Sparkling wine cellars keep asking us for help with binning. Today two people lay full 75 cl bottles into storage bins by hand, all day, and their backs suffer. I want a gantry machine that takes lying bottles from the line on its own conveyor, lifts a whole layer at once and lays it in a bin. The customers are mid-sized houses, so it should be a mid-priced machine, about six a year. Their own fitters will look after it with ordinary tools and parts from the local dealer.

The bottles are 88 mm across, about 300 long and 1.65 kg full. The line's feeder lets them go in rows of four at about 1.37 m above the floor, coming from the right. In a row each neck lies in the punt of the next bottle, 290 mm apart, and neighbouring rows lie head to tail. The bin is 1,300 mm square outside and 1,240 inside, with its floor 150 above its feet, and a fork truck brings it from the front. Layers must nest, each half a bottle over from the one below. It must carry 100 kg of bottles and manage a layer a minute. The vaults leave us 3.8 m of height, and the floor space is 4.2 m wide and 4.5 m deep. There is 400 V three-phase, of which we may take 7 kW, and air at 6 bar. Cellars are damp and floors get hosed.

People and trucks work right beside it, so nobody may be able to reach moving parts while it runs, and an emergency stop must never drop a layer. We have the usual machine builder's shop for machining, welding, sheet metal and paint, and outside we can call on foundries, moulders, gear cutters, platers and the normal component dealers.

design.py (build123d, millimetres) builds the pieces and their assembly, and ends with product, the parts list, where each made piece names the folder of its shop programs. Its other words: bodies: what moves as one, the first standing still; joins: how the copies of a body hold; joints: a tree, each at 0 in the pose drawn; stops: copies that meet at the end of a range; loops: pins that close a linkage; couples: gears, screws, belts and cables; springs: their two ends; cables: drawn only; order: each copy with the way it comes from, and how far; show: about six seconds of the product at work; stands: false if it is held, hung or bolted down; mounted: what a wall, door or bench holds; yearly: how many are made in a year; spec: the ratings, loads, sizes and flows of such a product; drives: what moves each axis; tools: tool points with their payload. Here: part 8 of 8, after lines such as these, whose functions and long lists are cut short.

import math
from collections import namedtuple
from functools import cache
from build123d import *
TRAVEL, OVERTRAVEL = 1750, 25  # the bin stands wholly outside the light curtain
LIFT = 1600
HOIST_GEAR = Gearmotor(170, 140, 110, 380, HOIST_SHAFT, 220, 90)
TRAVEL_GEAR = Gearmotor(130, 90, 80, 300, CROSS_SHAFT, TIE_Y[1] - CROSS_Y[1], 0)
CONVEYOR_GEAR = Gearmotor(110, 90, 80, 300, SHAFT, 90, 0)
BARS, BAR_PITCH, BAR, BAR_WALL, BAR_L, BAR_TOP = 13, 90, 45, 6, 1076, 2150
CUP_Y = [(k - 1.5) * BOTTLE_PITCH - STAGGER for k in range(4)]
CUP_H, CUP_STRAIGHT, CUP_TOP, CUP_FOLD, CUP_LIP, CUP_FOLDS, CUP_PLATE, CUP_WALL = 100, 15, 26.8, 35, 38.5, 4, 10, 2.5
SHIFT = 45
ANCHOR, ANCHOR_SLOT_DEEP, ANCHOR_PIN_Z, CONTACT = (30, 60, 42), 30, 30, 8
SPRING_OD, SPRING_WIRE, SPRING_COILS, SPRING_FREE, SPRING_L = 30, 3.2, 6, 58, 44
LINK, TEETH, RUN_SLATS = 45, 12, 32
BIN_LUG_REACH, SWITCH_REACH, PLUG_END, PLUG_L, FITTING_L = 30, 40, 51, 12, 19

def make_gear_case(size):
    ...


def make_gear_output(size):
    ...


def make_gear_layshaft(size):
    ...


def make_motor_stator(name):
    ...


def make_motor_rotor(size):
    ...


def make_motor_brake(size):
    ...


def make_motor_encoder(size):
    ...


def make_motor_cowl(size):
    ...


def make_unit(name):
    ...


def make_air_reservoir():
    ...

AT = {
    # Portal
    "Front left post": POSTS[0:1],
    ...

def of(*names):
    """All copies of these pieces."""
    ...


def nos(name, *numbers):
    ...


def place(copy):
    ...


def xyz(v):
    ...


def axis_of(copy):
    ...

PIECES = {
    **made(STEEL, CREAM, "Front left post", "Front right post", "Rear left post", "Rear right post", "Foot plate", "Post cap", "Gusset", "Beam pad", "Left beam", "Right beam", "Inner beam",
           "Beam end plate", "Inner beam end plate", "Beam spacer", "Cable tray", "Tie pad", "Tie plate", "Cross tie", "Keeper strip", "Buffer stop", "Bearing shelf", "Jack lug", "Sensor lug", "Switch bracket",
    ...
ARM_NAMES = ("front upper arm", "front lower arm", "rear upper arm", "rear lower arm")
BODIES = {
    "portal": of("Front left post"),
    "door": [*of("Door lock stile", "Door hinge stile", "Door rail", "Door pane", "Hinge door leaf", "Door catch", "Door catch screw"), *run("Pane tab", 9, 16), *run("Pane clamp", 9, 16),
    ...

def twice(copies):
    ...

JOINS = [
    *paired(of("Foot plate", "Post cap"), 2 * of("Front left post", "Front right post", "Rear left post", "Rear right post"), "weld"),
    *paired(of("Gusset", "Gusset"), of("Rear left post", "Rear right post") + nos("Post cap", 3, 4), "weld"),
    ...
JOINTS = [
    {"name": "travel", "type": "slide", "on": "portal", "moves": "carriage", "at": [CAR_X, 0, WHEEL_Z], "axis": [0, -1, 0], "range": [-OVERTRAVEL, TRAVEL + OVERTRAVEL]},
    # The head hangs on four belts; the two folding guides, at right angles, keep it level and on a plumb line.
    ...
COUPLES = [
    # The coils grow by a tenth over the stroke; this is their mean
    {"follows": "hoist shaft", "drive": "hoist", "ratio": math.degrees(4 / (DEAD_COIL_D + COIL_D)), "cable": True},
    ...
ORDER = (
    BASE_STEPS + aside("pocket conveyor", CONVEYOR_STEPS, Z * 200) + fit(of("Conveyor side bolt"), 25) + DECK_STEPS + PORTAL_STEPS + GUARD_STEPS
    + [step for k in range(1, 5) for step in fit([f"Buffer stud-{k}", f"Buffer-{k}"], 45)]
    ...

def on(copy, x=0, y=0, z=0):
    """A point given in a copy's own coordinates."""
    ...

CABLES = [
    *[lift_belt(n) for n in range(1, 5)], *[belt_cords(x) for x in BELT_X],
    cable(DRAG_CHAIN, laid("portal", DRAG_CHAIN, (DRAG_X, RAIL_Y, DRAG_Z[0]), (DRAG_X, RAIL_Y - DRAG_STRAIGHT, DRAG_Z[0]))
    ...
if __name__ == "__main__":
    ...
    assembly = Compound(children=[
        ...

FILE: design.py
        *[p * make_air_reservoir() for p in AT["Air reservoir"]],  # Air reservoir
        *[p * make_unit("Exhaust valve") for p in AT["Exhaust valve"]],  # Exhaust valve
        *[p * make_gear_case(HOIST_GEAR) for p in AT["Hoist gear case"]],  # Hoist gear case
        *[p * make_gear_output(HOIST_GEAR) for p in AT["Hoist gear output"]],  # Hoist gear output
        *[p * make_gear_layshaft(HOIST_GEAR) for p in AT["Hoist layshaft"]],  # Hoist layshaft
        *[p * make_motor_stator("Hoist") for p in AT["Hoist motor"]],  # Hoist motor
        *[p * make_motor_rotor(HOIST_GEAR) for p in AT["Hoist rotor"]],  # Hoist rotor
        *[p * make_motor_brake(HOIST_GEAR) for p in AT["Hoist brake"]],  # Hoist brake
        *[p * make_motor_encoder(HOIST_GEAR) for p in AT["Hoist encoder"]],  # Hoist encoder
        *[p * make_motor_cowl(HOIST_GEAR) for p in AT["Hoist fan cowl"]],  # Hoist fan cowl
        *[p * make_gear_case(TRAVEL_GEAR) for p in AT["Travel gear case"]],  # Travel gear case
        *[p * make_gear_output(TRAVEL_GEAR) for p in AT["Travel gear output"]],  # Travel gear output
        *[p * make_gear_layshaft(TRAVEL_GEAR) for p in AT["Travel layshaft"]],  # Travel layshaft
        *[p * make_motor_stator("Travel") for p in AT["Travel motor"]],  # Travel motor
        *[p * make_motor_rotor(TRAVEL_GEAR) for p in AT["Travel rotor"]],  # Travel rotor
        *[p * make_motor_brake(TRAVEL_GEAR) for p in AT["Travel brake"]],  # Travel brake
        *[p * make_motor_encoder(TRAVEL_GEAR) for p in AT["Travel encoder"]],  # Travel encoder
        *[p * make_motor_cowl(TRAVEL_GEAR) for p in AT["Travel fan cowl"]],  # Travel fan cowl
        *[p * make_gear_case(CONVEYOR_GEAR) for p in AT["Conveyor gear case"]],  # Conveyor gear case
        *[p * make_gear_output(CONVEYOR_GEAR) for p in AT["Conveyor gear output"]],  # Conveyor gear output
        *[p * make_gear_layshaft(CONVEYOR_GEAR) for p in AT["Conveyor layshaft"]],  # Conveyor layshaft
        *[p * make_motor_stator("Conveyor") for p in AT["Conveyor motor"]],  # Conveyor motor
        *[p * make_motor_rotor(CONVEYOR_GEAR) for p in AT["Conveyor rotor"]],  # Conveyor rotor
        *[p * make_motor_brake(CONVEYOR_GEAR) for p in AT["Conveyor brake"]],  # Conveyor brake
        *[p * make_motor_encoder(CONVEYOR_GEAR) for p in AT["Conveyor encoder"]],  # Conveyor encoder
        *[p * make_motor_cowl(CONVEYOR_GEAR) for p in AT["Conveyor fan cowl"]],  # Conveyor fan cowl
    ])

PICK = 620  # the cups are then pressed 20 mm onto the bottles on the conveyor
INDEX = (BARS + 1) * 2 * 360 // TEETH  # a layer and one empty slat, so that the pockets are staggered as the cups are

product = {
    "name": "Bottle packing gantry robot",
    "yearly": 6,
    "pieces": PIECES,
    "bodies": BODIES,
    "joins": JOINS,
    "joints": JOINTS,
    "stops": [{"joint": "travel", "at": -OVERTRAVEL, "between": ["Carriage rear-1", "Buffer-2"]}, {"joint": "travel", "at": TRAVEL + OVERTRAVEL, "between": ["Carriage front-1", "Buffer-1"]},
              {"joint": "hoist", "at": -OVERTRAVEL, "between": ["Dock pin-1", "Dock socket-1"]}, {"joint": "hoist", "at": LIFT + OVERTRAVEL, "between": ["Knee plate-2", "Knee stop-1"]},
              *[{"joint": f"anchor {k}", "at": end, "between": [f"{name}-{k}", channel]} for k, channel in enumerate(twice(of("Left carrier channel", "Right carrier channel")), 1)
                for name, end in (("Spring sleeve", 0), ("Anchor washer", CONTACT))],
              {"joint": "door", "at": 0, "between": ["Door catch-1", "Guard switch-1"]}, {"joint": "door", "at": 180, "between": ["Hinge door leaf-1", "Hinge frame leaf-1"]},
              *[{"joint": "row shift", "at": end, "between": ["Shift cylinder rod-1", "Shift cylinder-1"]} for end in (0, SHIFT)]],
    "loops": [{"between": [arm, "head"], "at": xyz(place(copy).position), "axis": xyz(axis_of(copy))} for arm, copy in zip(ARM_NAMES[1::2], nos("Pivot sleeve", 3, 7))],
    "couples": COUPLES,
    "springs": [{"copy": copy, "from": [f"anchor {k}", xyz(on(copy))], "to": ["head", xyz(on(copy, z=SPRING_L))]} for k, copy in enumerate(of("Contact spring"), 1)],
    "drives": [
        {"joint": "travel", "by": ["Travel motor-1", "Travel rotor-1"], "rated": 1300, "peak": 2000, "speed": 790, "brake": True},
        {"joint": "hoist", "by": ["Hoist motor-1", "Hoist rotor-1"], "rated": 5300, "peak": 7900, "speed": 500, "brake": True},  # 460 N m on the full coils
        {"joint": "row shift", "by": ["Shift cylinder-1", "Shift cylinder rod-1"], "rated": 300, "peak": 415, "speed": 100},
        {"joint": "conveyor", "by": ["Conveyor motor-1", "Conveyor rotor-1"], "rated": 280, "peak": 280, "speed": 135, "brake": True},  # the inverter allows no more
    ],
    "tools": [{"on": "Suction cup-27", "at": [0, CUP_Y[2], BAR_TOP - BAR - CUP_H], "payload_kg": 100}],
    "cables": CABLES,
    "order": ORDER,
    "show": [{"move": {"hoist": PICK}, "seconds": 1}, {"move": {"hoist": 0}, "seconds": 0.8}, {"move": {"travel": TRAVEL, "row shift": SHIFT}, "seconds": 1.3},
             {"move": {"hoist": LIFT, "conveyor": INDEX}, "seconds": 1.4}, {"move": {"hoist": 0}, "seconds": 1.2}, {"move": {"travel": 0, "row shift": 0}, "seconds": 1.3}],
    "stands": False,
    "mounted": of("Foot plate", "Leg foot", "Column foot", "Runner foot"),  # the floor anchors belong to the building
    "spec": {"grams": 2_900_000, "volts": 400, "watts": 7000,
             "flows": [{"of": "air", "bar": 0.8, "in": [0, CUP_Y[2], BAR_TOP - BAR - CUP_PLATE / 2], "out": [0, 0, BAR_TOP + FITTING_L / 2], "bore": 4}]},
}
